**Background**
Spraying contractors and larger farms treat fields that are too wet, steep or tall for a tractor. They buy through farm dealers, carry the machine by pickup and work it with two people. They need a battery-powered, four-rotor crop-spraying drone. We plan 1,000 a year.

**Goals**
- Carry 50 litres of spray and put out 16 litres a minute, with droplet size set from the remote.
- Stay up for 5 minutes with a full load on one charge.
- Lift at least 1.7 times the loaded weight, for gusts and braking.
- Keep its height over the crop, see obstacles ahead, show the pilot a picture, and work at night.
- Change the battery and take out the empty tank by hand, without tools. Neither may weigh more than 15 kg.

**Constraints**
- Ready to fly with an empty tank: 65 kg at most.
- Packed, it fits between a pickup's wheel arches: 1,200 x 1,100 mm in plan. It is never higher than 900 mm, so the filler stays in reach.
- The buyers' field chargers serve 18-cell packs, 66.6 V nominal.
- It survives a fully loaded landing at 3 g. In an upset the full tank stays in place at 5 g.
- The rotors must not start unless the airframe is fully opened and secured.
- It works at 0 to 45 °C, in sun and dust, wetted by pesticide and fertiliser, and is hosed down daily.

The maker has its own machining, sheet, tube and assembly shops. Suppliers cover plastics and rubber moulding, casting, forging, extrusion, composites, springs, coatings, electronics and standard parts.

---

**What has to be lifted**

I budget 49 kg for the aircraft with its battery. Adding up the pieces gives about 56 kg, so I size for 106 kg at take-off. Hover then takes 106 x 9.81 / 4 = 260 N a rotor. The other load cases are full thrust on an arm, a 3 g landing, and the full tank pulling upward at 5 g.

**Large, slow propellers**

Each propeller is 1,422 mm across. At 255 N its ideal power is about 2.1 kW, and the shaft needs 14.3 N m at 2,010 rpm, or 3.0 kW. A 1,000 mm propeller of the same efficiency would need 4.3 kW, more than the 3.6 kW motor gives. The rotors stand 1,600 mm apart from front to rear, which leaves 178 mm between tips in plan.

| Each rotor | Needed | Motor gives |
|---|---|---|
| Hover, 260 N | 14.6 N m | 16 N m rated |
| Full thrust, 495 N | 27.5 N m at 2,800 rpm | 28 N m peak |

The motor is a direct-drive outrunner with a 111 x 28 mm stator. A gear or belt would allow a smaller motor but would add wear in dust. Two 6003 bearings share one bore, under a lip of the stator carrier that takes the thrust.

**Packing arms of 818 mm**

Arms that fold downward lose at once: the pivots stand about 460 and 570 mm above the ground, and each rotor is 818 mm out. The arms therefore swing back and forward beside the tank. In one plane the front and rear pairs would cross, so the rear pivots lie 200 mm higher. A foam holder for the folded blades reaches 149 mm above the lower tube's axis. The upper tube's underside is 175 mm above it, which leaves 26 mm.

A one-piece propeller, 1,422 mm long, would stick out of the packed size. Each blade turns on a 10 mm shoulder bolt and swings out as the rotor runs up. A 0.33 kg blade, with its centre of mass at about 275 mm, pulls 0.33 x 0.275 x 293² = 7.8 kN at 2,800 rpm. Two aluminium plates share that.

**Arm, pivot and lock**

The arm is a 50 x 46 mm carbon tube of about 410 g; the same tube in aluminium would weigh about 720 g. At the end of its root it sees 495 N x 742 mm / 3,480 mm³ = 106 MPa.

At 818 mm, 495 N of lift bends the pivot with 405 N m. Over the 79.5 mm between the middles of the cheeks that is 5.1 kN on each end of a solid 12 mm pin, and about 95 MPa on 12 x 4.5 mm of cheek.

A ring 52 mm out from the pivot holds the open arm. One half is fixed, and the other is drawn shut by an eye bolt and a cam lever. A threaded sleeve would be simpler, but it can be left half tight. The cam rests 25 degrees past dead centre, and a sprung pin is the second catch. One reed switch senses the open arm and another the thrown lever. All eight are in series, and the flight controller will not arm without them.

**A frame that resists twist**

Two milled channels carry the forks, and two 40 x 80 x 2.5 mm box beams join them. The closed box has a torsion constant of about 367,000 mm⁴. Slit lengthwise, the same section would have about 1,200, so open rails are out. Blocks are bonded and screwed into the beam ends. Screws beside the channel's flanges take the bending, and dowels take the twist.

**Tank between the beams**

The tank is 564 mm tall from sump to crown. Standing on top of the beams, about 560 mm up, it would far exceed 900 mm. It hangs between them instead, its shoulders on rubber seats, with the battery behind. It is rotationally moulded in HDPE, 3.5 mm thick, and holds 53 litres to the lip. At 1,000 a year this makes a closed hollow form with pockets from a simple mould.

A strap over the top would get in the way of the filler. Two sprung bolts enter pockets in the tank's flanks instead. At 5 g the 58 kg tank unit puts 1,420 N on each. It acts 14.5 mm outside bearings 49.5 mm apart, which puts 416 N on the tail's bearing. Over 38 mm, on 124 mm³, that is 128 MPa in the 10.8 mm tail, the weakest section. The pocket's draft can shift the load to the bolt's tip, 19.5 mm out, which makes it about 170 MPa. A twist parks each bolt, so both hands are free for the tank.

**Spray that can change its droplets**

Nozzles on a boom fix the droplet size by orifice and pressure, and the boom must be packed too. I use a 72 mm spinning disc under each rear rotor, where speed sets the droplets. At 14,000 rpm its rim runs at 53 m/s. Each disc has its own centrifugal pump, filter, meter and shut-off valve for 8 litres a minute. The filters pass 10 and the meters 12. The filters stand on the pump outlets, so they cannot starve the pumps.

**Power and leads**

The pack is 66.6 V and 30 Ah, 2.0 kWh and 13.5 kg. Loaded hover takes 14.7 kW, about 220 A. A heavy-copper board in the rear channel feeds the motors. Leads run inside the side beams and arm tubes. In the channels they lie in loose bows that follow the folding arms. That board and a smaller one in the front channel are potted, and plugs of different voltages do not mate.

**Landing gear and sensors**

Two bent 28 x 2 mm aluminium tubes make the legs. At 3 g each foot takes 780 N. At most 112 mm from the tube's furthest bend, that gives 87 N m and 88 MPa. A terrain radar hangs from the front crossbar, a forward radar and a camera sit in the nose, and a floodlight is on each leg. At full power the floodlights' metal housings could burn a hand. The flight controller only switches them as drawn; it must also dim them on the ground, which isn't in the model yet. How far is to be measured before the release.

**How the pieces are made**

- Aluminium sheet is laser-cut, and folded where needed. Pieces with a constant section are sawn from extrusion and then machined.
- Forks and lock parts are milled; shafts, carriers and bolts are turned.
- Leg mounts, motor bells and lamp housings are die-cast, with draft along the pull.
- Covers are moulded in ASA for the sun, and the speed controllers' trays in filled nylon.
- Blades are PA6-GF30 in two shots, a spar and then the rest, because a solid 13 mm shank would sink.
- Motors, radars, battery, carbon tubes and valves are bought.

**Assembly and service**

The frame comes first, then boards and nose sensors, the four finished arms, the legs, the covers, and last the tank and battery. A propeller comes off by four screws. With the battery out, the tank leaves after two bolts are parked and one plug and two hoses are pulled.

**Check against the brief**

| Target | Verdict |
|---|---|
| 50 litres | Met: 53 to the lip |
| 16 litres a minute | To be tested; filters and meters allow 20 |
| Droplets set remotely | Disc speed is variable; droplet sizes to be tested |
| 5 minutes loaded | About 6 by calculation, using 80 % of the charge; to be tested |
| Thrust 1.7 times weight | 1,980 / 1,040 = 1.9 by calculation; to be tested |
| Height, obstacles, picture, night | Sensors and lamps fitted; ranges to be tested |
| Battery and tank by hand, 15 kg | Met: the battery is 13.5 kg and the empty tank unit about 4.5 kg |
| 65 kg empty | Met at about 56 kg, though over my 49 kg budget |
| 1,200 x 1,100 mm packed, 900 high | Met with the tank's lid shut: about 1,050 x 975, and 820 high. Missed while filling: the open lid stands up to about 970 |
| 66.6 V chargers | Met: 18 cells x 3.7 V = 66.6 V |
| 3 g landing | Leg tube met by calculation: 88 MPa, against a proof stress of about 240 MPa for 6061-T6; mounts and joints to be tested |
| Tank held at 5 g | Not shown yet: the bolts hold by calculation, with 170 MPa against a proof stress of about 240 MPa for 6061-T6, but the stops' load fore and aft is to be worked out, and the pockets need the metal cups below, then a test |
| No start unless secured | Met for the four arms and their levers by the switch loop; missed for a parked tank bolt or a blade holder left on, which nothing senses |
| Heat, chemicals, hosing | To be tested |

The trade-offs I accept, except for the dented pockets and the holder's narrow gap, which are taken up below them:

- The frame twists at an estimated 10 Hz, so the attitude control needs a notch there.
- The tank's pockets may dent from about 2 g and must be looked at after a crash.
- Motor feeds have no fuses, because one that blew would bring the aircraft down.
- Before folding, each blade holder is slid outward, and the front arms must fold first. A front holder passes the upper clip by only about 0.5 mm, which the tolerance of moulded foam can use up, so holder or clip must be trimmed before release.
- Blade flutter is estimated above 3,300 rpm, against 2,800 in use.
- Undimmed in 45 °C air, the floodlight's LEDs may reach about 106 °C on the ground; their life at that heat is to be tested.

**What I do next**

The model below has none of these changes yet, and all five hold up its release:

1. Give each tank bolt and blade holder a reed switch in the arming loop, closed only by a shut bolt or by a holder parked at the arm's root with its window hanging down, as upright it reaches 3 mm into the circle of the blade tips. That costs six switches with their magnets and leads, whose places and ways are to be worked out.
2. Mould a metal cup into each tank pocket to spread the bolt's load. Its size is to be worked out for 1,420 N and then tested.
3. Make the tank's lid lift off and hang on a cord beside the neck, instead of standing on its hinge. What holds that side down in the hinge's place is to be worked out, and its seal must then be tested.
4. Have the flight controller dim the floodlights on the ground, to a level set by measuring their housings' heat.
5. Trim the front blade holders or the upper clips, so that the gap between them exceeds the foam's tolerance.

design.py (build123d, millimetres) builds the pieces and their assembly, and ends with product, the parts list, where each made piece names the folder of its shop programs. Its other words: bodies: what moves as one, the first standing still; joins: how the copies of a body hold; joints: a tree, each at 0 in the pose drawn; stops: copies that meet at the end of a range; springs: their two ends; cables: drawn only; order: each copy with the way it comes from, and how far; show: about six seconds of the product at work; limbs: a latch, tab or flap that bends as part of its piece; carries: the load of its use; yearly: how many are made in a year; spec: the ratings, loads, sizes and flows of such a product; drives: what moves each axis; tools: tool points with their payload; balances: it walks, flies, swims or balances. Part 1 of 6:

FILE: design.py
import math
from collections import namedtuple
from functools import cache

from build123d import *


SHUT_OFF, EDGE_BREAK = 3, 0.3  # the lean of faces on which a mould shuts on itself, and the chamfer on long cut edges that a hand meets

# ---- Airframe. Its own frame has the rotor axes upright; on its legs the aircraft leans back by LEAN.
LEAN, AIRFRAME_Z = 7, 520
FRONT_PIVOT, FRONT_SWEEP, FRONT_FOLD = (237, -413, -108), 29, 108
REAR_PIVOT, REAR_SWEEP, REAR_FOLD = (220, 308, 92), 36, 113  # each arm folds into its clip
BEAM_H, BEAM_WALL, BEAM_BACK, BEAM_LIP, BEAM_STOCK = 84, 5, -30, 32, 62  # crossbeam channel, open away from the tank
WEB_SHORT, WEB_WINDOW = 30, (22, 40)  # the web stops short of each pivot; cable window at each side beam
WEB_RELIEF = ((10, 80), (-22, 22))  # two windows behind each board's case, where the web carries no shear
FORK, FORK_R = 75, 20  # milled to size between the cheeks; the web runs out into each cheek in this radius
LEAD_HOLE, HOSE_HOLE, UPPER_HOLE, LOWER_HOLE = (76, 12), (132, 0), (0, 16), (30, -10)  # cable ways in the crossbeams
FLANGE_RELIEF = (25, 6), (38, 102, 140), (18, 54, 90)  # lightening holes: diameter, y; along the front beam's upper flange and the rear one's lower
CHEEK = [(39, -12), (39, 44), (8, 44)]  # fork cheek: along the arm, toward the cradle
SIDE_X, SIDE_W, SIDE_H, SIDE_WALL, SIDE_BOLT = 170, 40, 80, 2.5, 28  # the side beams take the frame's twist, and end level with both flanges
SLEEVE_D = 7  # keeps a bolt from crushing the side beam
# 100 N between the diagonals move a rotor by 6.5, arm included: the frame twists at 10 Hz.
# A block is bonded and screwed into each end of a side beam. Four M6 hard by the flanges carry the arm's bending into it: 125 MPa in the web at full thrust, 55 in hover.
# Two dowels carry the twist: 220 N m at full yaw put 3.7 kN on each, and 92 MPa on the web.
BLOCK_L, BLOCK_WAY, BLOCK_BOND, BLOCK_PROUD = 37, (28, 40), 0.15, 0.3  # length, cable way, bond line; the block bears on the web, and the beam's end doesn't
WEB_BOLT, WEB_WASHER, BLOCK_SCREW = (11, 31), (11, 6.4, 0, 1.6), (27, 29)  # across and up the web; along and across the side beam
DOWEL, DOWEL_AT, DOWEL_IN, DOWEL_FIT, DOWEL_SLOT = (8, 14), 30, 9, (7.98, 8.03), 9  # pressed into the block; in the web one slips into a hole and one into an upright slot
STOP_T, STOP_AT, STOP_SCREWS, STOP_HORN = 6, (-178, 220), (12, 48), (12, 4.5, 66)  # stops before and behind the tank, along the side beam
SEAT_W, SEAT_H, SEAT_Y = 20, 5, (-135, 165)  # rubber strips under the tank's shoulders
CLIP_T, CLIP_BORE, CLIP_RIM, CLIP_LIP, CLIP_FOOT, CLIP_Y, CLIP_HOLES = 15, 55.4, 9, 23.5, 13, (-213, 20), (-3, 8, 19)
CLIP_EYES, CLIP_JAW, CLIP_SPREAD = (3, (55, 75, 95)), 180, 5  # small holes round the free jaw; where it bends, and by how many degrees
BAY_T, BAY_Y, BAY_W, BAY_BOLTS, BAY_DROP = 2.5, 188, 86, (165, 211), 18  # battery cradle
BAY_PATH = [(SIDE_X - (SIDE_W + BAY_T) / 2, 61), (SIDE_X - (SIDE_W + BAY_T) / 2, 22), (115, -12), (115, -91.25)]

# ---- Arm, along the tube from the fold pivot
ARM = 818  # fold pivot to rotor axis
TUBE_D, TUBE_WALL, TUBE_PAST = 50, 2, 45  # 50 mm drive tube; it runs on past the rotor axis
ROOT_D, ROOT_H, ROOT_R, ROOT_TAIL, ROOT_HEAD, ROOT_L, ROOT_BORE = 60, 72, 18, -17, 22, 76, 50.2
# 405 N m of lift put 5.1 kN across each end of the solid pivot: 130 MPa in bending, and 95 MPa on the cheek.
PIVOT_D, PIVOT_HEAD, PIVOT_FLATS, PIVOT_WASHER, PIVOT_STUD = 12, (19, 4), 17, (24, 2), (8, 14)  # inside the fork
END_WASHER = (16, 8.4, 0, 4)  # the lock nut draws the cheeks onto the thrust washers until the arm takes 5 N m to turn, and stays where it is left
SEAL_D, SEAL_T, SEAL_SLIT = 47.4, 4, 1  # each lead is laid in through a slit, which shuts in the tube
SEAL_HOLES = [(11.5, -9, 10), (11.5, 9, 10), (-13, 0, 5), (-10, -11, 5), (-10, 11, 3)]  # toward the side that the arm folds to, up, diameter
FRONT_SEAL_HOLES = SEAL_HOLES[:3:2]  # a front arm has no hose, atomizer or antenna
BAND_D, BAND_L, BAND_LUG, BAND_TURN, BAND_SCREW, SLIT = 55, 34, (6, 37), 55, (9, 32), 2
ANTENNA_AT, ANTENNA_L, ANTENNA_BOSS = -258, 185, (8, 38)
HOLDER_AT, HOLDER_T, HOLDER_WINDOW = (378, 355, 347, 342), 34, (150, 32, 120)
HOLDER_STOW = 455  # before its arm is folded, each holder is slid out until it wedges on the blades; there it clears tank, lid, clips and the other arm
HOLDER_RELIEF = (-45, 6, (-4, 76))  # the slot beside the tube: across, width, from and to
HOLDER_BORE, HOLDER_MOUTH, HOLDER_LEAD = 49, (42, 62), (4.5, 13)  # a flared mouth behind the tube, and cones that ride over the wear band
HOLDER_PARK = ROOT_L + HOLDER_T / 2  # slid off the blades, against the root
HOLDER_OUTLINE = [(60, -64), (60, 48), (87, 78), (87, 149)]

# ---- Arm lock, across the tube: x toward the side it folds to, y up
LOCK_AT, LOCK_W, LOCK_R, LOCK_PIN, LOCK_EAR, LOCK_SLOT = 52, 24, 46, (3, 43), 8, (-7, 10)
CRADLE_FOOT, CRADLE_SCREWS, CRADLE_SETS = ((-43, -33), (-37, -4)), (20, 33), 11
FOOT_HALF = FORK / 2 - 0.05
STRAP_R, STRAP_FROM, STRAP_LUG, STRAP_TONGUE, STRAP_SHOULDER, STRAP_BORE = 44, 13, (24, 50), 9.6, 29, 61
# The strap bears on the root through a polyurethane pad, squeezed 0.5: 650 N on the eye bolt, and 950 N as the cam passes its dead centre, 0.28 higher.
LOCK_PAD, PAD_SEAT = (4, 13), (33.5, 12)  # thickness and width; floor and half width of its recess
CAM_R, CAM_THROW, CAM_PAST, LEVER_W, LEVER_SLOT = 10.5, 3, 25, 22, 8  # the cam closes past dead centre
PIN_SEAT, EYE_BOLT, BARREL = 5.97, (14, 7, 40), (10, 20)  # press fit for a 6 m6 pin; DIN 444 M6: eye, its width, length; cross dowel
LEVER_GRIP = [(41, 52.5), (54, 36), (55, -8), (54, -30), (59, -41), (54, -44), (46, -34), (44, -20), (44, 23), (35, 37)]
CATCH_AT, CATCH_BOSS, CATCH_EAR, CATCH_FORK, CATCH_PIN = (46, -29), 7.5, ((33, -21), 11), (10, -14.5), 4  # a sprung pin through the shut lever and an ear of the strap
SENSOR_AT, MAGNET_AT, MAGNET = (35.5, -14), (49.5, -8), (6, 10)  # the switch in the strap senses the magnet in the lever, only when that is thrown
ROOT_SENSOR, ROOT_MAGNET = (21, 14), (17, 6, 4)  # a second switch, in the cradle's foot, senses a magnet in the open arm: along, up; along, diameter, thickness
STRAP_SLOT, MILL_R = (LOCK_PIN[1] - 3.5, 6.6), 5.2  # floor and width of the eye bolt's slot; round inside corners
STRAP_STOP, BOLT_STOP, LEVER_STOP = 143.5, 137.5, 172.5
STRAP_SQUEEZE, STRAP_HOME = -0.3, -0.7  # the strap gives this far to the cam, and would meet the root there
STRAP_OPEN, BOLT_OPEN, LEVER_OPEN = 140, 120, 110

# ---- Motor, heights over the tube's centre line
BASE_L, BASE_RING, BASE_DECK, BASE_WEB, BASE_LUG, BASE_CLAMPS = 80, 58, (43, 36, 44), (18, 22), (11, -41), (31, -34.5)
BASE_MIDDLE = 4  # the deck between its two webs, where no screw goes
CARRIER_SCREWS, GUARD_SCREWS, STALK_SCREWS = (12, 34), (27, 40, 60), (21, 6)
BASE_DOG = (6, 5, 4, 3)  # a dog-point screw in each side enters a hole in the tube, and clocks the motor: thread, its length, dog, its length
BEARING, BEARING_Z, BEARING_SEAT = (17, 35, 10), (52, 82), 34.98  # 6003 with C3 clearance, in an N7 bore
CARRIER_PROFILE = [(BEARING_SEAT / 2, 44), (42, 44), (42, 50), (25, 50), (25, 61), (22, 61), (22, 93.5), (21.5, 94), (15, 94), (15, 92), (BEARING_SEAT / 2, 92)]
STATOR_D, STATOR_Z, STATOR_SLOTS, COIL_END, MAGNET_RING = 111, (61, 89), 36, 5, (112, 119, 60, 90)
BELL_D, BELL_TOP, HUB_Z = 123, 100, 111
BELL_PROFILE = [(8.49, 92), (11, 92), (11.2, 96), (58, 96), (58, 90), (59.5, 90), (59.5, 56), (BELL_D / 2, 56), (BELL_D / 2, BELL_TOP), (20, BELL_TOP), (20, HUB_Z), (8.49, HUB_Z)]
BELL_VENTS, BELL_VENT_AT, BELL_VENT_D, HUB_SCREWS = 8, 37, 20, 11
FAN_D, FAN_BORE, FAN_Z, FAN_VANES, FAN_SCREW_AT = 131, 41, (105, 107), 24, 54
FAN_EYE, FAN_NUT_HOLE = 100, 17  # where the vanes begin; room for the blade bolts' nuts
SHAFT_END, SHAFT_HEAD, SHAFT_BORE = 48.5, (23, 3), (10, 55)  # drilled from below to save weight

# ---- Propeller, 56 inch. Blade rows: station, leading edge, trailing edge, pitch, thickness
# At 2800 rpm a blade of 330 g pulls 7.8 kN; its shank sees 37 MPa, and 24 in hover. It flutters above 3300 rpm, even damp.
BLADE_ROWS = [(21, 18.4, -18.4, 0, 13), (50, 19, -21, 5, 13), (100, 26, -40, 15, 12.5), (165, 33, -58, 17, 11.5), (260, 30, -52, 14, 10.5),
              (400, 23, -37, 11, 8.4), (550, 15, -27, 9, 5.4), (640, 9, -22, 8, 3.2), (660, 4.5, -20.5, 8, 2.6), (671, -2, -19, 8, 2)]
BLADE_SPANS = [BLADE_ROWS[:4], BLADE_ROWS[3:8], BLADE_ROWS[7:]]  # shank, working length and tip
BLADE_AT, BLADE_Z, BLADE_ROOT, BLADE_LAND, BLADE_DROOP, BLADE_BUSH = 40, 125, (19, 24, 14), 1, 5, 14  # a land on each edge lets the mould fill
BLADE_SHANK = (15.5, 165)  # the lands grow by this much, from this station in, so that the aerofoil runs out into the root's full section
# It is moulded in two shots of one nylon, a spar and then the rest round it, so that neither is thicker than 4.5 and sinks
SPAR_EDGES = [(0.08, 0.93), (0.07, 0.94), (0.04, 0.85), (0.04, 0.66), (0.04, 0.6), (0.05, 0.54), (0.1, 0.34)]  # at each of the first rows, as parts of the chord
SPAR_T, SPAR_SHARE, SPAR_EYE = (1.6, 4.4), 0.35, (15.5, 10)  # least and most; its part of the blade's thickness; radius of its eye and of the boss
SPAR_GATE, SPAR_STUB = 15, 0.15  # a flat on the eye, where the gate is cut off, and what may be left of it
# The shoulder runs through both plates, and the nut locks on it: 140 to 260 MPa of bending against a proof stress of 600, and 80 MPa on the plates.
BLADE_BOLT, BLADE_BOLT_HEAD, BLADE_STUD = (10, 30), (16, 7, 5), (8, 13, 6, 3)  # ISO 7379: shoulder; head, its height, key; thread, its length, neck, its length
BLADE_SPRING = (20, 10.2, 0.8, 1.35)  # DIN 2093 B: outside, bore, thickness, free height. Squeezed to 1, it draws the plates onto the friction washers with 680 N
# Balance, G6.3: 43 g mm a rotor. Blades are weighed for their moment, sorted in classes of 300 g mm, and brought to within 12 g mm of their class's master with putty; a propeller takes two of one class.
TRIM_ROW, TRIM_CHORD, TRIM_POCKET = (595, 12, -24.5, 8.5, 4.3), 0.25, (6, 1.5, 15)  # the blade's row at the pocket under its tip, and where in the chord; floor, depth of putty, draft
BELL_PUTTY = (2.5, 30)  # each bell is spun with its magnets, shaft and cooling ring, and brought to 15 g mm with putty in two planes: its depth and usual arc
ROOT_SWING = 0.5  # between a blade's root and the hub's block, so that the nylon swings freely when it is damp
HUB_PLATE, HUB_BLOCK, HUB_PILOT, TOP_PLATE = 6, (BLADE_AT - BLADE_ROOT[0] - ROOT_SWING, 22, 133), (SHAFT_HEAD[0] + 0.1, 14), 5
BLADE_PAST = round(math.degrees(ROOT_SWING / HUB_BLOCK[1]), 1)  # the block stops a blade this far past its quarter turn

# ---- Foam guard round a motor base
GUARD_R, GUARD_TOP, GUARD_BOTTOM, GUARD_TAIL = 83, 56, -47, -116
GUARD_SLEEVE = (6, 9, 1)  # each screw tightens on a flanged sleeve, not on the foam
GUARD_SCOOP = [(-72, -10), (-58, 15), (-20, 25), (20, 22), (52, 0), (66, -28), (38, -40), (-26, -40)]
GUARD_SLOTS = ((-4, 1), (22, 27)), (3, 19), 66  # two upright slots under the scoop's brow: along, up, and their floor
NAV_LAMP = (80, 93, 13, -22, 32)  # back, face, half width, bottom, top

# ---- Speed controller on the tube, from the rotor axis
ESC_X, ESC_W, ESC_Z, ESC_WALL, ESC_LENS = (-288, -118), 76, (28, 42), 2, 19
ESC_FINS, ESC_FIN, ESC_PLATE, ESC_LID_SCREWS, ESC_GROMMET = 21, (1.5, 20), 3, ((-262, -125), 31), -150
ESC_RIBS = (-270, -200, -130), (6, 0.8)  # up each side of the tray: along; width, height
CLAMP_AT, CLAMP_L, CLAMP_SCREWS, CLAMP_FLANGE = -200, 50, (17, 33), (39, 0.5, 4.5)

# ---- Atomizer, heights under the tube's centre line
STALK_D, STALK_WALL, STALK_Z, STALK_PINS, SOCKET_END, DISH = 24, 2, (-226, -52), (-212, -82), -95, (96, 72, -48, -66)
DISH_ROOT = 1.2  # inside corners of the dish, its socket and its columns
DISH_T, DISH_DRAIN_AT, DISH_DRAIN = 2.5, (17, 25), 6  # the floor, and a drain to each side: on the ground one of them lies lowest, on either arm
HEAD_D, HEAD_Z, SPINNER_D, SPINNER_Z, DISC_D, DISC_Z = 48, (-305, -200), 36, (-366, -246), 72, -374
HEAD_RELIEF = (34, -228)  # lightening bore above the atomizer's motor: diameter, end
VALVE_AT, VALVE_Z, VALVE_SCREWS, SPINNER_SCREW_Z = 52, (-262, -222), (-210, -272), -294
FEED_PATH, FEED = [(VALVE_AT, -250), (VALVE_AT, -352), (24, -367)], (16, 8, 1)  # bend radius, outside, wall

# ---- Covers: corner points of the right half, in the airframe
COVER_WALL, COVER_R = 2.5, 7
BAY_R, COVER_ROOT = 2.5, 1.2  # corners of the battery's bay, and inside corners of the covers
NOSE_RIM = [(146, -556, -176), (157, -549, -176), (238, -490, -104), (200, -250, -22)]
NOSE_ROOF = [(145, -554, -141), (155, -547, -141), (233, -487, -84), (198, -252, -6), (92, -500, -72), (112, -410, -6), (168, -372, -4), (150, -300, 26), (146, -256, 26)]
NOSE_KEEL = [(143, -554, -208), (154, -547, -208), (228, -486, -168), (196, -253, -116), (128, -478, -248), (150, -410, -236), (140, -256, -150)]
NOSE_CHIN = [(84, -548, -200), (84, -450, -200), (42, -542, -258), (42, -474, -258)]
NOSE_CREST = [(40, -545, -140), (104, -440, -60), (104, -290, -10), (30, -530, -106), (78, -470, -36), (92, -400, 4), (92, -306, 31)]
TAIL_RIM = [(186, 205, 108), (189, 366, 108), (120, 420, 108)]
TAIL_ROOF = [(185, 206, 132), (188, 365, 132), (119, 418, 132), (164, 214, 196), (168, 340, 194), (108, 396, 168)]
TAIL_KEEL = [(185, 206, 84), (188, 365, 84), (119, 418, 84), (178, 216, 30), (172, 358, 30), (104, 398, 30)]
NOSE_WELLS, CHIN_WELLS, BELLY_WELLS, NOSE_FRONT_SCREWS, NOSE_REAR_SCREWS = [(120, -400), (120, -432)], (88, -536), (88, -472), (118, -162), (90, -10)
BELLY_SEAM, SPRUE_PAD = (-448, -243), (-441, 10)  # belly and keel part here, so that each comes off past the legs
TAIL_WELLS, TAIL_BELLY_WELLS, RTK_AT, RTK_D, BELLY_HOLE = (88, 326), (120, 318), (146, 316, 208), 28, (36, -239)

# ---- Avionics, in the airframe; behind the covers
RADAR, RADAR_Y, RADAR_SCREWS, RADAR_GRILLE = (204, 52), (-558, -521), 60, (8, 4.4)
NOSE_BRACKET_PATH, NOSE_BRACKET_T, NOSE_BRACKET_W = [(-418, -151.5), (-519.5, -151.5), (-519.5, -205.5), (-544, -205.5)], 3, 196
CAMERA_AT, CAMERA = (0, -534, -238), (44, 36, 38)
TRAY_T, TRAY_W, TRAY_FROM, TRAY_SCREWS, TRAY_RELIEF = 3, 206, -412, (70, -400), 46
TRAY_WINDOWS, NOSE_BRACKET_WINDOW = (30, [(-40, -378), (0, -384), (38, -378), (-42, -276), (36, -280)]), (64, 40, -478)  # lightening holes: diameter, places
FC_AT, FC, FC_FEET, DAMPER_H = (-42, -325), (116, 76, 24), (50, 30), 10
RADIO_AT, RADIO = (70, -325), (56, 84, 20)
FRONT_BOARD, REAR_BOARD, BOARD_T, BOARD_EDGE = (170, 54), (200, 66), 2, 5
CASE_WALL, CASE_DEEP, CASE_EARS, BOARD_GAP = 2, 13, (9, 18), 5  # each board is potted in a case; its ears, from the board's end and middle; the board over the web
CASE_PINS, CASE_R = (3, 2.4), 0.8  # the two middle pins place the board, and the corner ones leave room for shrinkage; inside corners
POWER_PLUGS = {"front motor": (44, -14), "rear motor": (63, -14), "atomizer": (79, -18), "controller": (90, 4), "sensor": (90, 18), "link": (76, 20), "second link": (77, 2), "payload": (76, 20), "battery": (0, 10)}
FRONT_PLUGS = {"controller": (76, -9), "sensor": (76, 9), "link": (63, 17), "flight controller": (17, 19.5), "radio": (-14, 18.5), "belly radar": (-28, -21),
               "right lamp": (-13, -21), "left lamp": (11, -21), "camera": (24, -21), "forward radar": (43, -21)}  # along and up the crossbeam
FUSE_HOLDER, FUSE_PINS, FUSE_AT = (13, 26), (3.5, 1.8), [(91, -14), (58, 24), (58, 9)]  # upright, with a slotted screw cap 20 over the potting; its pins; three on each side
MOTOR_PLUG = (1, -7.5)  # in the front crossbeam, where each front motor's lead meets its extension
TERMINAL, TERMINAL_PIN, TERMINAL_AT, TAB, TAB_COLLAR = (18, 12), 7.8, (20, (16, -4)), (16, 4), 22  # two power elements a pole; the socket's tabs, and their collars in the flange
BATTERY, BATTERY_Y, BATTERY_Z, SOCKET, SOCKET_Y, SOCKET_SCREW = (224, 130, 280), 202, -90, (96, 36, 28), 301, 56
BATTERY_RIB, RIB_FLARE, SOCKET_LEDGE = (6, 5, 76), (12, 36), (3, 12, 6)  # ribs that ride on the cradle's edges, and their lead-in; the ledge that the latches hook under
GUIDE_T, GUIDE_DEEP, GUIDE_RAMP = 10, 16, (11, 20)  # two rails lead the pack's rear corners down onto the socket
LATCH_T, LATCH_HOOK, LATCH_ROOT, LATCH_TOP = 3, 2.5, 272, 306  # rockers on the pack: squeezed together by 4 at the top, they let go of the socket

# ---- Tank for 50 litres, which holds 53 to the lip of its mouth: corner points of the right half, upright over the floor
TANK_WALL, TANK_R, TANK_BLEND = 3.5, 12, 3
TANK_SHOULDER = [(180, -226), (224, -178), (224, 104), (190, 142)]  # it rests on the seats
TANK_HEAD = [(188, -246, 652), (229, -194, 662), (229, 112, 672), (196, 152, 676), (146, -196, 724), (158, -150, 744), (158, 96, 746), (146, 122, 742)]
TANK_BODY = [(136, -194, 640), (147, -182, 640), (147, 86, 640), (136, 97, 640), (134, -194, 292), (145, -182, 292), (145, 86, 292), (134, 97, 292), (104, 72, 262), (100, -168, 254), (116, -100, 240)]
TANK_WAIST = [(110, -211, 640), (110, -211, 432), (110, -170, 400), (108, 70, 360), (108, 119, 396), (110, 129, 640)]  # swells toward the nose and the battery
TANK_SUMP = [(46, -258, 296), (46, -130, 296), (46, -258, 182), (46, -172, 182)]
NECK_AT, NECK_LEAN, NECK_D, NECK_H = (-126, -50, 696), 22, 140, 76
BREATHER = (6, 695)  # the plugged breather hole in the front slope: diameter, height
NECK_R, NECK_MOUTH = (7, 5), 106  # radii outside and inside, and the mouth
FILLER_D, FILLER_Z, FILLER_BARB = 148, (60, 79.5), (2.2, 9)  # the ring's foot and its sealing face; the barb's height and half width
FILLER_BEAD = (3.5, 2.5)  # the gasket bears only on this rim of the ring: width, height
CAP_WALL, CAP_SKIRT, CAP_FOOT, GASKET_T, STRAINER = 3, 15.7, 56, 3.7, (NECK_MOUTH - 0.5, 62, 2)
CAP_ROOT, CAP_RIB_ROOT = CAP_WALL / 2, 1  # inside corners of the skirt and of the ribs
CAP_CROWN = (64, 56, 7)  # inside: radius at its foot and at its top, height
CAP_RIBS, CAP_RIB = (12, 34), (2, 11, 46)  # a grid under the crown keeps the lid flat: from the middle; thickness, depth in the mouth, and out to what radius
LID_PIN, LID_EARS, LID_KNUCKLES, LID_STOP, LID_LATCH, LID_LATCH_OPEN = (86, 65, 4), (14.3, 17.7), (10.6, 13.8), 120, (16, 2, 93), 5.5
# A centrifugal pump passes what the filler's basket does, and must not be starved: its 50 mesh filter stands on its outlet, with a bowl that is screwed off by hand.
FILTER_D, FILTER_HEAD, FILTER_BOWL, FILTER_THREAD, FILTER_PORT = 30, 14, 44, (26, 1.5, 8), 9  # half the head's length; the bowl's thread, pitch and length; depth of the outlet's thread
METER_PAD, METER_STRAP, METER_NECK = (52, 14, 10), (19, 1, 12), (22, 66)  # welded under each meter's strap; half its screws' spread, thickness, width; the neck that it grips, and how high
PUMP_AT, PUMP_SIDE, PUMP_SCREWS, PAD_T, PUMP_L, PUMP_PORT, PUMP_ROOM, PUMP_MOTOR_L = (46, -215, 224), 54, 21, 12, 32, 18, 44, 48  # pads and impeller rooms
RISER_Z, METER_H, PORT_Z, PORT_THREAD = (63, 99), 84, (42, -36), (11, 8)  # over the pump's axis; the faces of outlet and drain, and how far each is screwed in

# ---- Tank lock: a sprung bolt through each side beam enters a pocket in the tank's wall. z runs outward from the beam's inner face, y up
TANK_LOCK_AT = (0, 23)  # along and across the side beam: abreast of the full tank's centre of mass, above the cables
PLUNGER_SLEEVE, PLUNGER_FLANGE, PLUNGER_BOND = (20, 50, 3), (24, 1.5), 0.1  # its hole in the beam, outer end, end wall; diameter and thickness; bond line
PLUNGER_BORES, PLUNGER_PLAY, PLUNGER_NOSE, PLUNGER_STROKE = (16, 11), 0.2, 32, 20  # for the bolt's nose and tail; the nose's length; parked, it is flush with the flange
PLUNGER_HOLLOW = (10, 20)  # lightening hole in the nose: diameter, depth
PLUNGER_PIN, PLUNGER_PIN_AT, PLUNGER_PIN_FIT = (3, 10), (9.5, 6), 2.97  # its top and its place along the shut bolt; press fit for a 3 m6 pin
PLUNGER_SLOT, PLUNGER_PARK = 3.5, 4  # width of the pin's T-shaped slot, and the floor of its cross arm
PLUNGER_SPRING = (14.8, 1.2, 6, 43)  # outside, wire, active coils, free length
PLUNGER_STUD, PLUNGER_RELIEF, PLUNGER_KNOB = (6, 10), (4.5, 2), (25, 22.5, 11)  # thread and relief: diameter, length; DIN 319 C ball knob: diameter, height, depth of thread
POCKET_D, POCKET_DEEP, POCKET_RISE = 23, 24, 1.2  # the pocket cradles the bolt; it is set high, so that the seats and not the bolts carry the tank
POCKET_DRAFT, POCKET_LIP = 2, 6  # it draws with the mould's half; radius of its mouth

# ---- Landing gear: corners of a leg's centre line (y, z) between its two upright ends
LEG_D, LEG_WALL, LEG_R, LEG_SPLAY, LEG_TRACK = 28, 2, 65, 4, 226
LEG_DROP, LEG_IN, LEG_PIN = 78, 6, 42  # from the crossbeam down to the first corner, the tube's end and its cross screw
LEG_CORNERS = [(-572, 14), (-405, 14), (-295, 107), (205, 107), (323, 14), (486, 14)]
MOUNT, MOUNT_SCREWS, MOUNT_L = (38, 52, 5), (13, 19.5), 54
BAR_D, BAR_Z, BAR_SHORT, TEE_SKEW, TEE_SEAT, TEE_SCREWS, TEE_PIN = 25, (262, 239), 17, 3.7, 19.5, ((25, 24), (54, 20)), 48
DOME_D, DOME_Y, DOME_Z, DOME_SCREWS, DOME_PLATE = 92, -430, (101, 186, 236), (47, 241), (110, 3, 28)
LAMP, LAMP_Z, LAMP_AHEAD, LAMP_LEDS, LAMP_SCREWS, LAMP_BOARD_Z, LAMP_BOARD_T = (60, 102, 21), 166, 36, (13.5, 15, 5), (7, 41), 11, 1.6

UP = (Align.CENTER, Align.CENTER, Align.MIN)
AIRFRAME = Location((0, 0, AIRFRAME_Z), (-LEAN, 0, 0))


def sin(degrees):
    return math.sin(math.radians(degrees))


def cos(degrees):
    return math.cos(math.radians(degrees))


def tan(degrees):
    return math.tan(math.radians(degrees))


def both(points):
    """The points and their mirror images, with the first coordinate negated."""
    return [(side * p[0], *p[1:]) for p in points for side in (1, -1)]


def round_about(radius, count, start=0):
    return [(radius * cos(start + 360 * k / count), radius * sin(start + 360 * k / count)) for k in range(count)]


def corners(x, y):
    return [(x, y), (-x, y), (-x, -y), (x, -y)]


def facing(point, way, across=None):
    """A place whose z points along way."""
    return Location(Plane(point, x_dir=across, z_dir=way))


def outline(points, radius=0, on=Plane.XY):
    """A polygon on a plane, its corners rounded."""
    with BuildSketch() as sketch:
        turn = sum(a[0] * b[1] - b[0] * a[1] for a, b in zip(points, [*points[1:], points[0]]))
        Polygon(*(points if turn > 0 else points[::-1]), align=None)
        if radius:
            fillet(sketch.vertices(), radius)
    return on * sketch.sketch.face()


def eased(face, radius):
    """A flat outline with the round inside corners that an end mill leaves."""
    wire = face.outer_wire().offset_2d(radius, Kind.INTERSECTION).offset_2d(-radius, Kind.ARC)
    return Face(wire) if Face(wire).normal_at().Z > 0 else -Face(wire)


def turned(profile, at=Location()):
    """A solid of revolution about z through (radius, z) points."""
    return at * Solid.revolve(outline(profile, on=Plane.XZ), 360, Axis.Z)


def rod(start, end, d, end_d=None):
    start, end = Vector(start), Vector(end)
    plane = Plane(start, z_dir=end - start)
    if end_d:
        return Solid.make_cone(d / 2, end_d / 2, (end - start).length, plane)
    return Solid.make_cylinder(d / 2, (end - start).length, plane)


def slab(x, y, z):
    return Solid.make_box(x[1] - x[0], y[1] - y[0], z[1] - z[0], Plane((x[0], y[0], z[0])))


def faceted(points, radius, inset=0, side=0):
    """The convex body through the mirrored points, with rounded edges. inset: the room inside a wall of that thickness.
    side: 1 or -1 keeps only the facets that look up or down, and lets them run on past the rim."""
    with BuildPart() as hull:
        ConvexPolyhedron(both(points))
    box = hull.part.bounding_box()
    core = Solid.make_box(*(box.size + Vector(80, 80, 80)), Plane(box.min - Vector(40, 40, 40)))
    for face in hull.faces():
        normal = face.normal_at()
        if normal.Z * side >= 0:
            core = core.split(Plane(face.center() - normal * radius, z_dir=normal), Keep.BOTTOM)
    return core.offset_3d(None, radius - inset, kind=Kind.ARC)


def tapered(points, radius, height, draft=1.0, on=Plane.XY):
    """A prism on a rounded polygon that narrows by its draft as it rises; a negative height goes down."""
    with BuildPart() as prism:
        extrude(outline(points, radius, on), abs(height), dir=on.z_dir * math.copysign(1, height), taper=draft)
    return prism.part


def inside_corners(solid):
    """The edges at which two faces meet in a notch."""
    normals = {}
    for face in solid.faces():
        for edge in face.edges():
            normals.setdefault(edge, []).append(face.normal_at(edge @ 0.5))
    return ShapeList(edge for edge, (a, *_, b) in ((e, n) for e, n in normals.items() if len(n) > 1) if a.dot(b) < 0.9 and solid.is_inside(edge @ 0.5 + (a - b).normalized() * 0.05))


def oblong(x, y):
    return [(x[0], y[0]), (x[1], y[0]), (x[1], y[1]), (x[0], y[1])]


def bent(path, thickness, width, on=Plane.YZ):
    """Sheet bent along a centre line, with an inside radius of one thickness."""
    with BuildPart() as sheet:
        with BuildLine(on) as line:
            FilletPolyline(*path, radius=1.5 * thickness)
        way = line.wire()
        with BuildSketch(Plane(way @ 0, x_dir=on.z_dir, z_dir=way % 0)):
            Rectangle(width, thickness)
        sweep(path=way)
    return sheet.part


def pipe(path, radius, d, wall, on=Plane.XY):
    with BuildPart() as tube:
        with BuildLine(on) as line:
            FilletPolyline(*path, radius=radius)
        way = line.wire()
        with BuildSketch(Plane(way @ 0, z_dir=way % 0)):
            Circle(d / 2)
            Circle(d / 2 - wall, mode=Mode.SUBTRACT)
        sweep(path=way)
    return tube.part


# ---- Holes. A blind one ends in the drill's point; a blind thread has its tap drill below it.
Bore = namedtuple("Bore", "at along d depth kind blind")
G_EIGHTH, G_QUARTER = 9.73, 13.16  # pipe threads G1/8 and G1/4, ISO 228
PITCH = {3: 0.5, 4: 0.7, 5: 0.8, 6: 1, 8: 1.25, G_EIGHTH: 0.907, G_QUARTER: 1.337}
TAP_DRILL = {3: 2.5, 4: 3.3, 5: 4.2, 6: 5, 8: 6.8, G_EIGHTH: 8.8, G_QUARTER: 11.8}
X, Y, Z = Vector(1, 0, 0), Vector(0, 1, 0), Vector(0, 0, 1)


def bores(points, along, d, depth, kind="drill", blind=False):
    return [Bore(Vector(p), Vector(along).normalized(), d, depth, kind, blind) for p in points]


def drilled_depth(hole):
    return hole.depth + (3 * PITCH[hole.d] if hole.kind == "tap" and hole.blind else 0)


def drill(holes):
    """Cuts the holes in the piece that is being built."""
    tools = []
    for hole in holes:
        r, deep = hole.d / 2, drilled_depth(hole)
        core = TAP_DRILL[hole.d] / 2 if hole.kind == "tap" else r
        step = [(core, hole.depth), (core, deep)] if deep > hole.depth else []
        tools.append(turned([(0, -0.5), (r, -0.5), (r, hole.depth), *step, (0, deep + core * 0.6 * hole.blind)], facing(hole.at, hole.along)))
    for kind in dict.fromkeys(hole.kind for hole in holes):
        add([tool for tool, hole in zip(tools, holes) if hole.kind == kind], mode=Mode.SUBTRACT)


# ---- Arms: front right, front left, rear right, rear left. x runs out along the tube from the fold pivot.
ARM_NAMES = ["front right", "front left", "rear right", "rear left"]
HANDS = [1, -1, -1, 1]  # 1: folds anticlockwise seen from above, and its rotor turns clockwise
SENSES = {1: "Clockwise", -1: "Anticlockwise"}
ARMS = [AIRFRAME * Location(pivot, (0, 0, yaw)) for pivot, yaw in
        zip(both([FRONT_PIVOT, REAR_PIVOT]), (-FRONT_SWEEP, 180 + FRONT_SWEEP, REAR_SWEEP, 180 - REAR_SWEEP))]
MOTORS = [arm * Pos(ARM, 0, 0) for arm in ARMS]
NECK = Location(NECK_AT, (0, -NECK_LEAN, 0))
BEAMS = [AIRFRAME * Location((0, *FRONT_PIVOT[1:]), (0, 0, 180)), AIRFRAME * Pos(0, *REAR_PIVOT[1:])]
FLANGE, CLEAR = BEAM_H / 2, BEAM_H / 2 - BEAM_WALL
FRONT_WEB, REAR_WEB = FRONT_PIVOT[1] - BEAM_BACK, REAR_PIVOT[1] + BEAM_BACK
SIDE_SLOPE = math.degrees(math.atan2(REAR_PIVOT[2] - FRONT_PIVOT[2], REAR_WEB - FRONT_WEB))
SIDE_L = (REAR_WEB - FRONT_WEB) / cos(SIDE_SLOPE)
DECK = Location((0, (FRONT_WEB + REAR_WEB) / 2, (FRONT_PIVOT[2] + REAR_PIVOT[2]) / 2), (SIDE_SLOPE, 0, 0))  # y along the side beams
SIDE_IN, SIDE_OUT = SIDE_X - SIDE_W / 2, SIDE_X + SIDE_W / 2
TANK_LOCKS = [AIRFRAME * DECK * facing((s * SIDE_IN, *TANK_LOCK_AT), X * s, Y * s) for s in (1, -1)]


def point(place, *xyz):
    return (place * Pos(*xyz)).position


def direction(place, way):
    return point(place, *way) - place.position


def side_z(y):
    """Height of a side beam's centre line in the airframe."""
    return FRONT_PIVOT[2] + (y - FRONT_WEB) * tan(SIDE_SLOPE)


def shoulder_z(y):
    """Height of the tank's shoulder over the floor."""
    seat = point(AIRFRAME * DECK, 0, 0, SIDE_H / 2 + SEAT_H)
    return seat.Z + (y - seat.Y) * tan(SIDE_SLOPE - LEAN)


# ================================================================ Outer forms

def below_rim(rim):
    """All that lies under the parting of a pair of covers."""
    line = [(y, z) for x, y, z in rim[1:]] if rim[0][2] != rim[-1][2] else [rim[-1][1:]]
    points = [(rim[0][1] - 60, rim[0][2]), *line[:-1], (line[-1][0] - 6, line[-1][1]), (line[-1][0] + 60, line[-1][1]), (line[-1][0] + 60, -400), (rim[0][1] - 60, -400)]
    return Solid.extrude(outline(points, on=Plane.YZ.offset(-320)), (640, 0, 0))


@cache
def nose_form(side, inset=0):
    """The cover with its raised crest, or the belly with the chin round the camera."""
    main, swell = (NOSE_ROOF, NOSE_CREST) if side > 0 else (NOSE_KEEL, NOSE_CHIN)
    return faceted(NOSE_RIM + main, COVER_R, inset, side) + faceted(swell, COVER_R, inset)


@cache
def tail_form(side, inset=0):
    """The cover with its two antenna towers and the bay for the battery, or the belly."""
    if side < 0:
        return faceted(TAIL_RIM + TAIL_KEEL, COVER_R, inset, side)
    with BuildPart() as form:
        add(faceted(TAIL_RIM + TAIL_ROOF, COVER_R, inset, side))
        add([rod((x, y, z - 40), (x, y, z - inset), 46 - 2 * inset, RTK_D + 5 - 2 * inset) for x, y, z in both([RTK_AT])])
        wide, narrow, deep, deeper = BATTERY[0] / 2 + BATTERY_RIB[0] + 2 + inset, SOCKET[0] / 2 + 14 + inset, BATTERY_Y + BATTERY[1] / 2 + 2 + inset, SOCKET_Y + SOCKET[1] / 2 + 3 + inset
        bay = [(wide, 150), (wide, deep), (narrow, deep), (narrow, deeper)]
        pit = Solid.make_loft([outline([(s * (x + more), y + more) for s in (1, -1) for x, y in bay[::s]], on=Plane.XY.offset(z)).outer_wire() for z, more in ((60, 0), (260, 200 * tan(1)))], ruled=True)
        add(pit.fillet(BAY_R, [edge for edge in pit.edges() if edge.bounding_box().size.Z > 100]), mode=Mode.SUBTRACT)
    return form.part


def creases(solid):
    """The edges at which two faces meet at an angle."""
    normals = {}
    for face in solid.faces():
        for edge in face.edges():
            normals.setdefault(edge, []).append(face.normal_at(edge @ 0.5))
    return [edge for edge, pair in normals.items() if pair[0].dot(pair[-1]) < 0.999]


def tank_pocket(inset):
    """z runs out of the wall, y up."""
    with BuildPart() as pocket:
        with BuildSketch(Plane((0, POCKET_RISE, 0), x_dir=-X, z_dir=-Z)):
            Circle(POCKET_D / 2 + inset)
        extrude(amount=POCKET_DEEP, taper=POCKET_DRAFT)
        fillet(pocket.edges().group_by(Axis.Z)[0], TANK_BLEND + inset)
    return pocket.part


def tank_body(inset):
    """The part between the side beams, with a pocket for each bolt, square to its wall."""
    with BuildPart() as body:
        add(faceted(TANK_BODY, TANK_R, inset))
        for lock in TANK_LOCKS:
            at, out = min(body.part.find_intersection_points(Axis(lock.position, X)), key=lambda hit: (hit[0] - lock.position).length)
            add(facing(at, out, direction(lock, Y).cross(out)) * tank_pocket(inset), mode=Mode.SUBTRACT)
        fillet(creases(body.part), POCKET_LIP - inset)
    return body.part


@cache
def tank_form(inset=0):
    """Head, body, sump and filler neck as the mould gives them, still shut."""
    r, top = NECK_D / 2 - inset, NECK_H - inset
    with BuildPart() as form:
        add(faceted(TANK_HEAD + [(x, y, shoulder_z(y)) for x, y in TANK_SHOULDER], TANK_R, inset))
        add(tank_body(inset))
        for points in (TANK_WAIST, TANK_SUMP):
            add(faceted(points, TANK_R, inset))
        neck = Solid.make_cylinder(r, top)
        add(NECK * neck.fillet(NECK_R[inset > 0], neck.edges().sort_by(Axis.Z)[-1:]))
        fillet(creases(form.part), TANK_BLEND + inset)
    return form.part


def blade_section(row, hand, places=(0, 0.03, 0.12, 0.3, 0.55, 0.8, 1), spar=False):
    """An aerofoil across x, or the spar inside it, with a narrow land at each edge; hand 1 leads toward +y."""
    x, lead, trail, _, _ = row
    thick = [min(max(blade_thickness(row, f) * SPAR_SHARE, SPAR_T[0]), SPAR_T[1]) if spar else blade_thickness(row, f) for f in places]
    top, under = (Edge.make_spline([Vector(x, hand * (lead - f * (lead - trail)), blade_middle(row, f) + side * t / 2) for f, t in zip(places, thick)],
                                   parameters=[0, 0.1, 0.22, 0.4, 0.62, 0.83, 1]) for side in (1, -1))
    return Wire([top, Edge.make_line(top @ 1, under @ 1), under, Edge.make_line(under @ 0, top @ 0)])


def blade_thickness(row, f):
    """It is thickest at a fifth of the chord, so that its mass lies forward."""
    land = BLADE_LAND + BLADE_SHANK[0] * max(0, 1 - row[0] / BLADE_SHANK[1]) ** 2
    return land + (row[4] - land) * 3.5 * math.sqrt(f) * (1 - f) ** 2


def blade_middle(row, f):
    """Height of the mean line at the fraction f of the chord: pitch, camber and droop."""
    x, lead, trail, pitch, _ = row
    camber = (lead - trail) * min(pitch, 10) * 0.012 * f * (1 - f)
    return (lead - f * (lead - trail)) * tan(pitch) + camber - BLADE_DROOP * (x / BLADE_ROWS[-1][0]) ** 2

@cache
def guard_form():
    """The left half of a guard, solid: barrel, sleeve over the tube, hood over the phase leads, and the lamp's boss."""
    side = Plane.ZX
    with BuildPart() as form:
        add(turned([(0, -60), (GUARD_R - 16, -60), (GUARD_R, -14), (GUARD_R, 34), (GUARD_R - 5, 47), (GUARD_R - 22, 64), (0, 64)]))
        fillet(form.edges().filter_by(GeomType.CIRCLE).filter_by(lambda e: abs(e.center().Z) < 50), 14)
        extrude(outline([(GUARD_BOTTOM, -100), (GUARD_TOP, -100), (GUARD_TOP, 100), (GUARD_BOTTOM, 100)], on=side), 100, taper=1.5, mode=Mode.INTERSECT)
        add(Solid.make_loft([outline([(z0, x0), (z1, x0), (z1, x1), (z0, x1)], 5, side.offset(y)).outer_wire() for y, z0, z1, x0, x1 in
                             ((0, -38, 42, GUARD_TAIL, -30), (26, -37, 41, GUARD_TAIL + 1, -30), (43, -18, 38, GUARD_TAIL + 3, -30))], ruled=True))
        add(Solid.make_loft([outline([(30, x0), (z1 - 5, x0), (z1, x0 + 20), (z1 - 7, -60), (30, -60)], 4, side.offset(y)).outer_wire() for y, z1, x0 in
                             ((0, 65, GUARD_TAIL + 5), (22, 63, GUARD_TAIL + 6), (34, 52, GUARD_TAIL + 8))], ruled=True))
        add(Solid.make_loft([outline([(z0, 50), (z0, x1 - 14), (z0 + 20, x1), (z1 - 8, x1), (z1, x1 - 10), (z1, 50)], 3, side.offset(y)).outer_wire() for y, z0, z1, x1 in
                             ((0, -36, 42, 91), (20, -34, 40, 89), (34, -26, 32, 76))], ruled=True))
        flank = Plane((0, GUARD_R, 26), x_dir=(1, 0, 0), z_dir=(0, cos(26), -sin(26)))
        split(bisect_by=flank, keep=Keep.BOTTOM)
        scoop = Solid.extrude_taper(outline([(z, x) for x, z in GUARD_SCOOP], 16, side.offset(100)), (0, -70, 0), 2)
        add(scoop.split(flank.offset(-6), Keep.TOP), mode=Mode.SUBTRACT)
        add([tapered(oblong(GUARD_SLOTS[1], along), 1.5, 20, -2, side.offset(GUARD_SLOTS[2])) for along in GUARD_SLOTS[0]], mode=Mode.SUBTRACT)
    return form.part


def leg_plane(side):
    """The plane of a leg: x along the aircraft, y up the splayed leg."""
    up = Vector(-side * sin(LEG_SPLAY), 0, cos(LEG_SPLAY))
    return Plane((side * LEG_TRACK, 0, 0), x_dir=(0, 1, 0), z_dir=Vector(0, 1, 0).cross(up))


def leg_line():
    """Corners of a leg's centre line in its plane, from the front socket to the rear one."""
    ends = []
    for x, y, z in (FRONT_PIVOT, REAR_PIVOT):
        points = [(AIRFRAME * Pos(0, y, z - FLANGE - drop)).position for drop in (LEG_IN, LEG_DROP)]
        ends.append([Vector(p.Y, p.Z / cos(LEG_SPLAY)) for p in points])
    return [*ends[0], *map(Vector, LEG_CORNERS), *ends[1][::-1]]


# ================================================================ Frame

def cheek(pivot, sweep, along, across):
    """A point of the right fork in a crossbeam's plan."""
    return pivot[0] + along * cos(sweep) - across * sin(sweep), along * sin(sweep) + across * cos(sweep)


def crossbeam_plan(pivot, sweep):
    right = [(pivot[0] + 8, BEAM_BACK), *(cheek(pivot, sweep, *p) for p in CHEEK), (pivot[0] - 70, BEAM_LIP)]
    return outline(right + [(-x, y) for x, y in right[::-1]], 7)


def leg_x(pivot):
    """Where a leg's axis meets the underside of a crossbeam."""
    return LEG_TRACK - point(AIRFRAME, 0, pivot[1], pivot[2] - FLANGE).Z * tan(LEG_SPLAY)


def board_holes(size):
    x, y = size[0] / 2 - BOARD_EDGE, size[1] / 2 - BOARD_EDGE
    return corners(x, y) + [(0, y), (0, -y)]


def case_ears(size):
    return corners(size[0] / 2 + CASE_EARS[0], CASE_EARS[1])


BOARD_TOP = BEAM_BACK + BEAM_WALL + BOARD_GAP + BOARD_T  # in a crossbeam
TAB_Y = BOARD_TOP + TERMINAL[1] + TAB[1] / 2
WEB_BOLTS, WEB_DOWELS = corners(*WEB_BOLT), [(0, DOWEL_AT), (0, -DOWEL_AT)]  # about a side beam's middle


def crossbeam_holes(front):
    pivot, sweep = (FRONT_PIVOT, FRONT_SWEEP) if front else (REAR_PIVOT, REAR_SWEEP)
    top = lambda points, *a: bores([(x, y, FLANGE) for x, y in points], -Z, a[0], BEAM_WALL + 0.5, *a[1:])
    under = lambda points, *a: bores([(x, y, -FLANGE) for x, y in points], Z, a[0], BEAM_WALL + 0.5, *a[1:])
    web = lambda points, *a: bores([(x, BEAM_BACK, z) for x, z in points], Y, a[0], BEAM_WALL + 0.5, *a[1:])
    here = lambda p: both([(p[0], (pivot[1] - p[1]) * (1 if front else -1))])
    cradle = both([cheek(pivot, sweep, along, -sum(CRADLE_FOOT[0]) / 2) for along in CRADLE_SCREWS])
    holes = bores(both([(pivot[0], 0, FLANGE)]), -Z, PIVOT_D, BEAM_H + 0.5, "ream") + top(cradle, 5.3) + under(cradle, 5.3)
    leads = both([(pivot[0] - LEAD_HOLE[0], LEAD_HOLE[1])])
    holes += under(leads, 14) + under(both([(leg_x(pivot) + x, y) for x, y in corners(*MOUNT_SCREWS)]), 4, "tap")
    holes += web(both([(SIDE_X + x, z) for x, z in WEB_BOLTS]), 6.4) + web(both([(SIDE_X, DOWEL_AT)]), DOWEL_FIT[1], "ream")
    (relief_d, relief_y), relief_x = FLANGE_RELIEF[0], FLANGE_RELIEF[1 if front else 2]
    holes += (top if front else under)(both([(x, relief_y) for x in relief_x]), relief_d)
    if front:
        holes += web(case_ears(FRONT_BOARD), 4, "tap") + top(here(TRAY_SCREWS), 4, "tap") + top([UPPER_HOLE], 22)
        return holes + under([p for at in NOSE_WELLS for p in here(at)] + both([(70, 18)]), 4, "tap") + under(both([LOWER_HOLE]), 22)
    holes += top(here(TAIL_WELLS) + both([(SOCKET_SCREW, SOCKET_Y - pivot[1])]), 4, "tap") + under(here(TAIL_BELLY_WELLS), 4, "tap") + top(leads, 14)
    return holes + top(both([(TERMINAL_AT[0], TAB_Y)]), TAB_COLLAR) + top([(0, TAB_Y)], 12) + web(both([HOSE_HOLE]), 14) + web(case_ears(REAR_BOARD), 4.3)


def fork_faces(pivot):
    """The room between the cheeks, in x and z."""
    return [outline(oblong((s * (pivot[0] - WEB_SHORT), s * (pivot[0] + 75)), (-FORK / 2, FORK / 2)), FORK_R) for s in (1, -1)]


def crossbeam_openings(pivot):
    """Where the web is milled away: beside each fork, into each side beam, and in the middle. Faces in x and z."""
    return (fork_faces(pivot) + [outline([(s * SIDE_X + x, z) for x, z in corners(WEB_WINDOW[0] / 2, WEB_WINDOW[1] / 2)], 6) for s in (1, -1)]
            + [outline([(s * x, z) for x, z in oblong(*WEB_RELIEF)], 8) for s in (1, -1)])


def dowel_slots():
    """They take the twist across their width, and leave the dowels' spacing free. Faces in x and z."""
    with BuildSketch() as slots:
        with Locations(both([(SIDE_X, -DOWEL_AT)])):
            SlotOverall(DOWEL_SLOT, DOWEL_FIT[1], rotation=90)
    return list(slots.faces())


def crossbeam(front):
    pivot, sweep = (FRONT_PIVOT, FRONT_SWEEP) if front else (REAR_PIVOT, REAR_SWEEP)
    with BuildPart() as beam:
        extrude(crossbeam_plan(pivot, sweep), FLANGE, both=True)
        add(slab((-300, 300), (BEAM_BACK + BEAM_WALL, 100), (-CLEAR, CLEAR)), mode=Mode.SUBTRACT)
        for opening in crossbeam_openings(pivot) + dowel_slots():
            extrude(Plane.XZ.offset(1 - BEAM_BACK) * opening, BEAM_WALL + 2, dir=Y, mode=Mode.SUBTRACT)
        for fork in fork_faces(pivot):
            extrude(Plane.XZ.offset(-BEAM_BACK) * fork, BEAM_STOCK - BEAM_BACK, dir=Y, mode=Mode.SUBTRACT)
        drill(crossbeam_holes(front))
    return beam.part


def make_front_crossbeam():
    return crossbeam(True)


def make_rear_crossbeam():
    return crossbeam(False)


def on_deck(y, z):
    """A point of the airframe's side view, along and across the side beam."""
    p = point(DECK.inverse(), 0, y, z)
    return p.Y, p.Z


BLOCK_FACE = Rot(-SIDE_SLOPE, 0, 0)  # in a corner block: x and z lie in the web
BLOCK_SCREWS = [(BLOCK_SCREW[0] + z * tan(SIDE_SLOPE), z) for z in (BLOCK_SCREW[1], -BLOCK_SCREW[1])]
SIDE_BOLTS = [(end * (y - SIDE_L / 2), end * z) for end in (1, -1) for y, z in BLOCK_SCREWS]
STOP_BOLTS = [(at + math.copysign(y, at), SIDE_BOLT) for at in STOP_AT for y in STOP_SCREWS]
BAY_SCREWS = [(y, side_z(y) - BAY_DROP) for y in BAY_BOLTS]
CLIP_SCREWS = [[(y, side_z(y) + way * rise) for rise in CLIP_HOLES] for y, way in zip(CLIP_Y, (1, -1))]
SLEEVES = STOP_BOLTS + [on_deck(*p) for p in BAY_SCREWS]
SIDE_HOLES = (bores([(SIDE_W / 2, y, z) for y, z in SLEEVES], -X, SLEEVE_D, SIDE_W + 0.5)
              + bores([(SIDE_W / 2, *TANK_LOCK_AT)], -X, PLUNGER_SLEEVE[0], SIDE_W + 0.5)
              + [hole for s in (1, -1) for hole in bores([(s * SIDE_W / 2, y, z) for y, z in SIDE_BOLTS], -s * X, 5.5, SIDE_WALL + 0.5)]
              + [hole for s in (1, -1) for hole in bores([(s * SIDE_W / 2, *on_deck(*p)) for pair in CLIP_SCREWS for p in pair], -s * X, 3, SIDE_WALL + 0.5, "tap")])


def make_side_beam():
    """A box section, cut square to the crossbeams; the cables between nose and tail run inside it."""
    with BuildPart() as beam:
        with BuildSketch(Plane.XZ):
            RectangleRounded(SIDE_W, SIDE_H, SIDE_WALL + 1)
            RectangleRounded(SIDE_W - 2 * SIDE_WALL, SIDE_H - 2 * SIDE_WALL, 1, mode=Mode.SUBTRACT)
        extrude(amount=SIDE_L, both=True)
        for end in (1, -1):
            split(bisect_by=Plane((0, end * (SIDE_L / 2 - BLOCK_PROUD), 0), z_dir=(0, end * cos(SIDE_SLOPE), -end * sin(SIDE_SLOPE))), keep=Keep.BOTTOM)
        drill(SIDE_HOLES)
    return beam.part


BLOCK = (SIDE_W - 2 * (SIDE_WALL + BLOCK_BOND), SIDE_H - 2 * (SIDE_WALL + BLOCK_BOND))
BLOCK_HOLES = (bores([point(BLOCK_FACE, x, 0, z) for x, z in WEB_BOLTS], direction(BLOCK_FACE, Y), 6, 11.5, "tap", True)
               + bores([point(BLOCK_FACE, x, 0, z) for x, z in WEB_DOWELS], direction(BLOCK_FACE, Y), DOWEL_FIT[0], DOWEL_IN + 0.6, "ream", True)
               + [hole for s in (1, -1) for hole in bores([(s * BLOCK[0] / 2, y, z) for y, z in BLOCK_SCREWS], -s * X, 5, 10, "tap", True)])


def block_section():
    with BuildSketch() as section:
        RectangleRounded(*BLOCK, 1.5)
        RectangleRounded(*BLOCK_WAY, 6, mode=Mode.SUBTRACT)
    return section.sketch.face()


def make_corner_block():
    """Fills the end of a side beam, with solid metal right behind both flanges of the crossbeam; the cables pass through its middle."""
    with BuildPart() as block:
        extrude(Plane.XZ * block_section(), 2 * BLOCK_L, both=True)
        for y, keep in ((0, Keep.TOP), (BLOCK_L, Keep.BOTTOM)):
            split(bisect_by=Plane((0, y, 0), z_dir=direction(BLOCK_FACE, Y)), keep=keep)
        drill(BLOCK_HOLES)
    return block.part


STOP_HOLES = bores([(y, SIDE_BOLT, STOP_T / 2) for y in STOP_SCREWS], -Z, 5, STOP_T + 0.5, "tap")


def stop_face():
    """A foot along the side beam, and a tapered horn that leads the tank onto its seats."""
    foot, (base, tip, top), end = SIDE_BOLT - 7, STOP_HORN, STOP_SCREWS[1] + 8
    return outline([(-base, foot), (end, foot), (end, SIDE_H / 2), (base, SIDE_H / 2), (tip, top), (-tip, top), (-base, SIDE_H / 2)], 3)


def make_tank_stop():
    with BuildPart() as stop:
        extrude(stop_face(), STOP_T / 2, both=True)
        drill(STOP_HOLES)
    return stop.part


def folded_arm(front):
    """Where the folded arm's axis passes its clip: distance along the arm, x and z in the airframe, and its slant."""
    pivot, off, y = (FRONT_PIVOT, 90 + FRONT_SWEEP - FRONT_FOLD, CLIP_Y[0]) if front else (REAR_PIVOT, 90 + REAR_SWEEP - REAR_FOLD, CLIP_Y[1])
    return abs(y - pivot[1]) / cos(off), pivot[0] + abs(y - pivot[1]) * tan(off), pivot[2], off


def clip_centre(front):
    """The middle of a clip's ring, from the side beam's outer face at its centre line."""
    _, axis_x, axis_z, slant = folded_arm(front)
    return axis_x - (BAND_D / cos(slant) + CLIP_T * tan(slant)) / 2 + CLIP_BORE / 2 - SIDE_OUT, axis_z - side_z(CLIP_Y[not front])


def clip_face(front):
    """A C on a stalk. The slanting wear band bends its free jaw aside and stops on its back; 130 N pull it out again."""
    way, r, (x, y) = -1 if front else 1, CLIP_BORE / 2, clip_centre(front)
    stalk = [(0, 8), (0, 29), (x - r - 12, 35), (x - r - 2, abs(y) - 6), (x, abs(y) - r - 3), (x - r, 20), (x - r - 22, 10)]
    with BuildSketch() as clip:
        with Locations((x, y)):
            Circle(r + CLIP_RIM)
        add(outline([(a, way * b) for a, b in stalk]))
        add(outline(oblong((0, CLIP_FOOT), (-way * 26, way * 29))))
        with Locations((x, y)):
            Circle(r, mode=Mode.SUBTRACT)
        mouth = [(0, -r), (14, -r), (30, -r - 8), (60, 0), (32, r + 5), (18, CLIP_LIP), (0, CLIP_LIP)]
        add(outline([(x + a, y + way * b) for a, b in mouth]), mode=Mode.SUBTRACT)
    return clip.sketch.face()


def clip_holes(front):
    return bores([(0, z - side_z(y), 0) for y, z in CLIP_SCREWS[not front]], X, 3.4, CLIP_FOOT + 0.5)


def clip_eyes(front):
    way, r, (x, y) = -1 if front else 1, (CLIP_BORE + CLIP_RIM) / 2, clip_centre(front)
    return bores([(x + r * cos(a), y + way * r * sin(a), CLIP_T / 2) for a in CLIP_EYES[1]], -Z, CLIP_EYES[0], CLIP_T + 0.5)


def arm_clip(front):
    with BuildPart() as clip:
        extrude(clip_face(front), CLIP_T / 2, both=True)
        drill(clip_holes(front) + clip_eyes(front))
    return clip.part


def make_lower_arm_clip():
    return arm_clip(True)
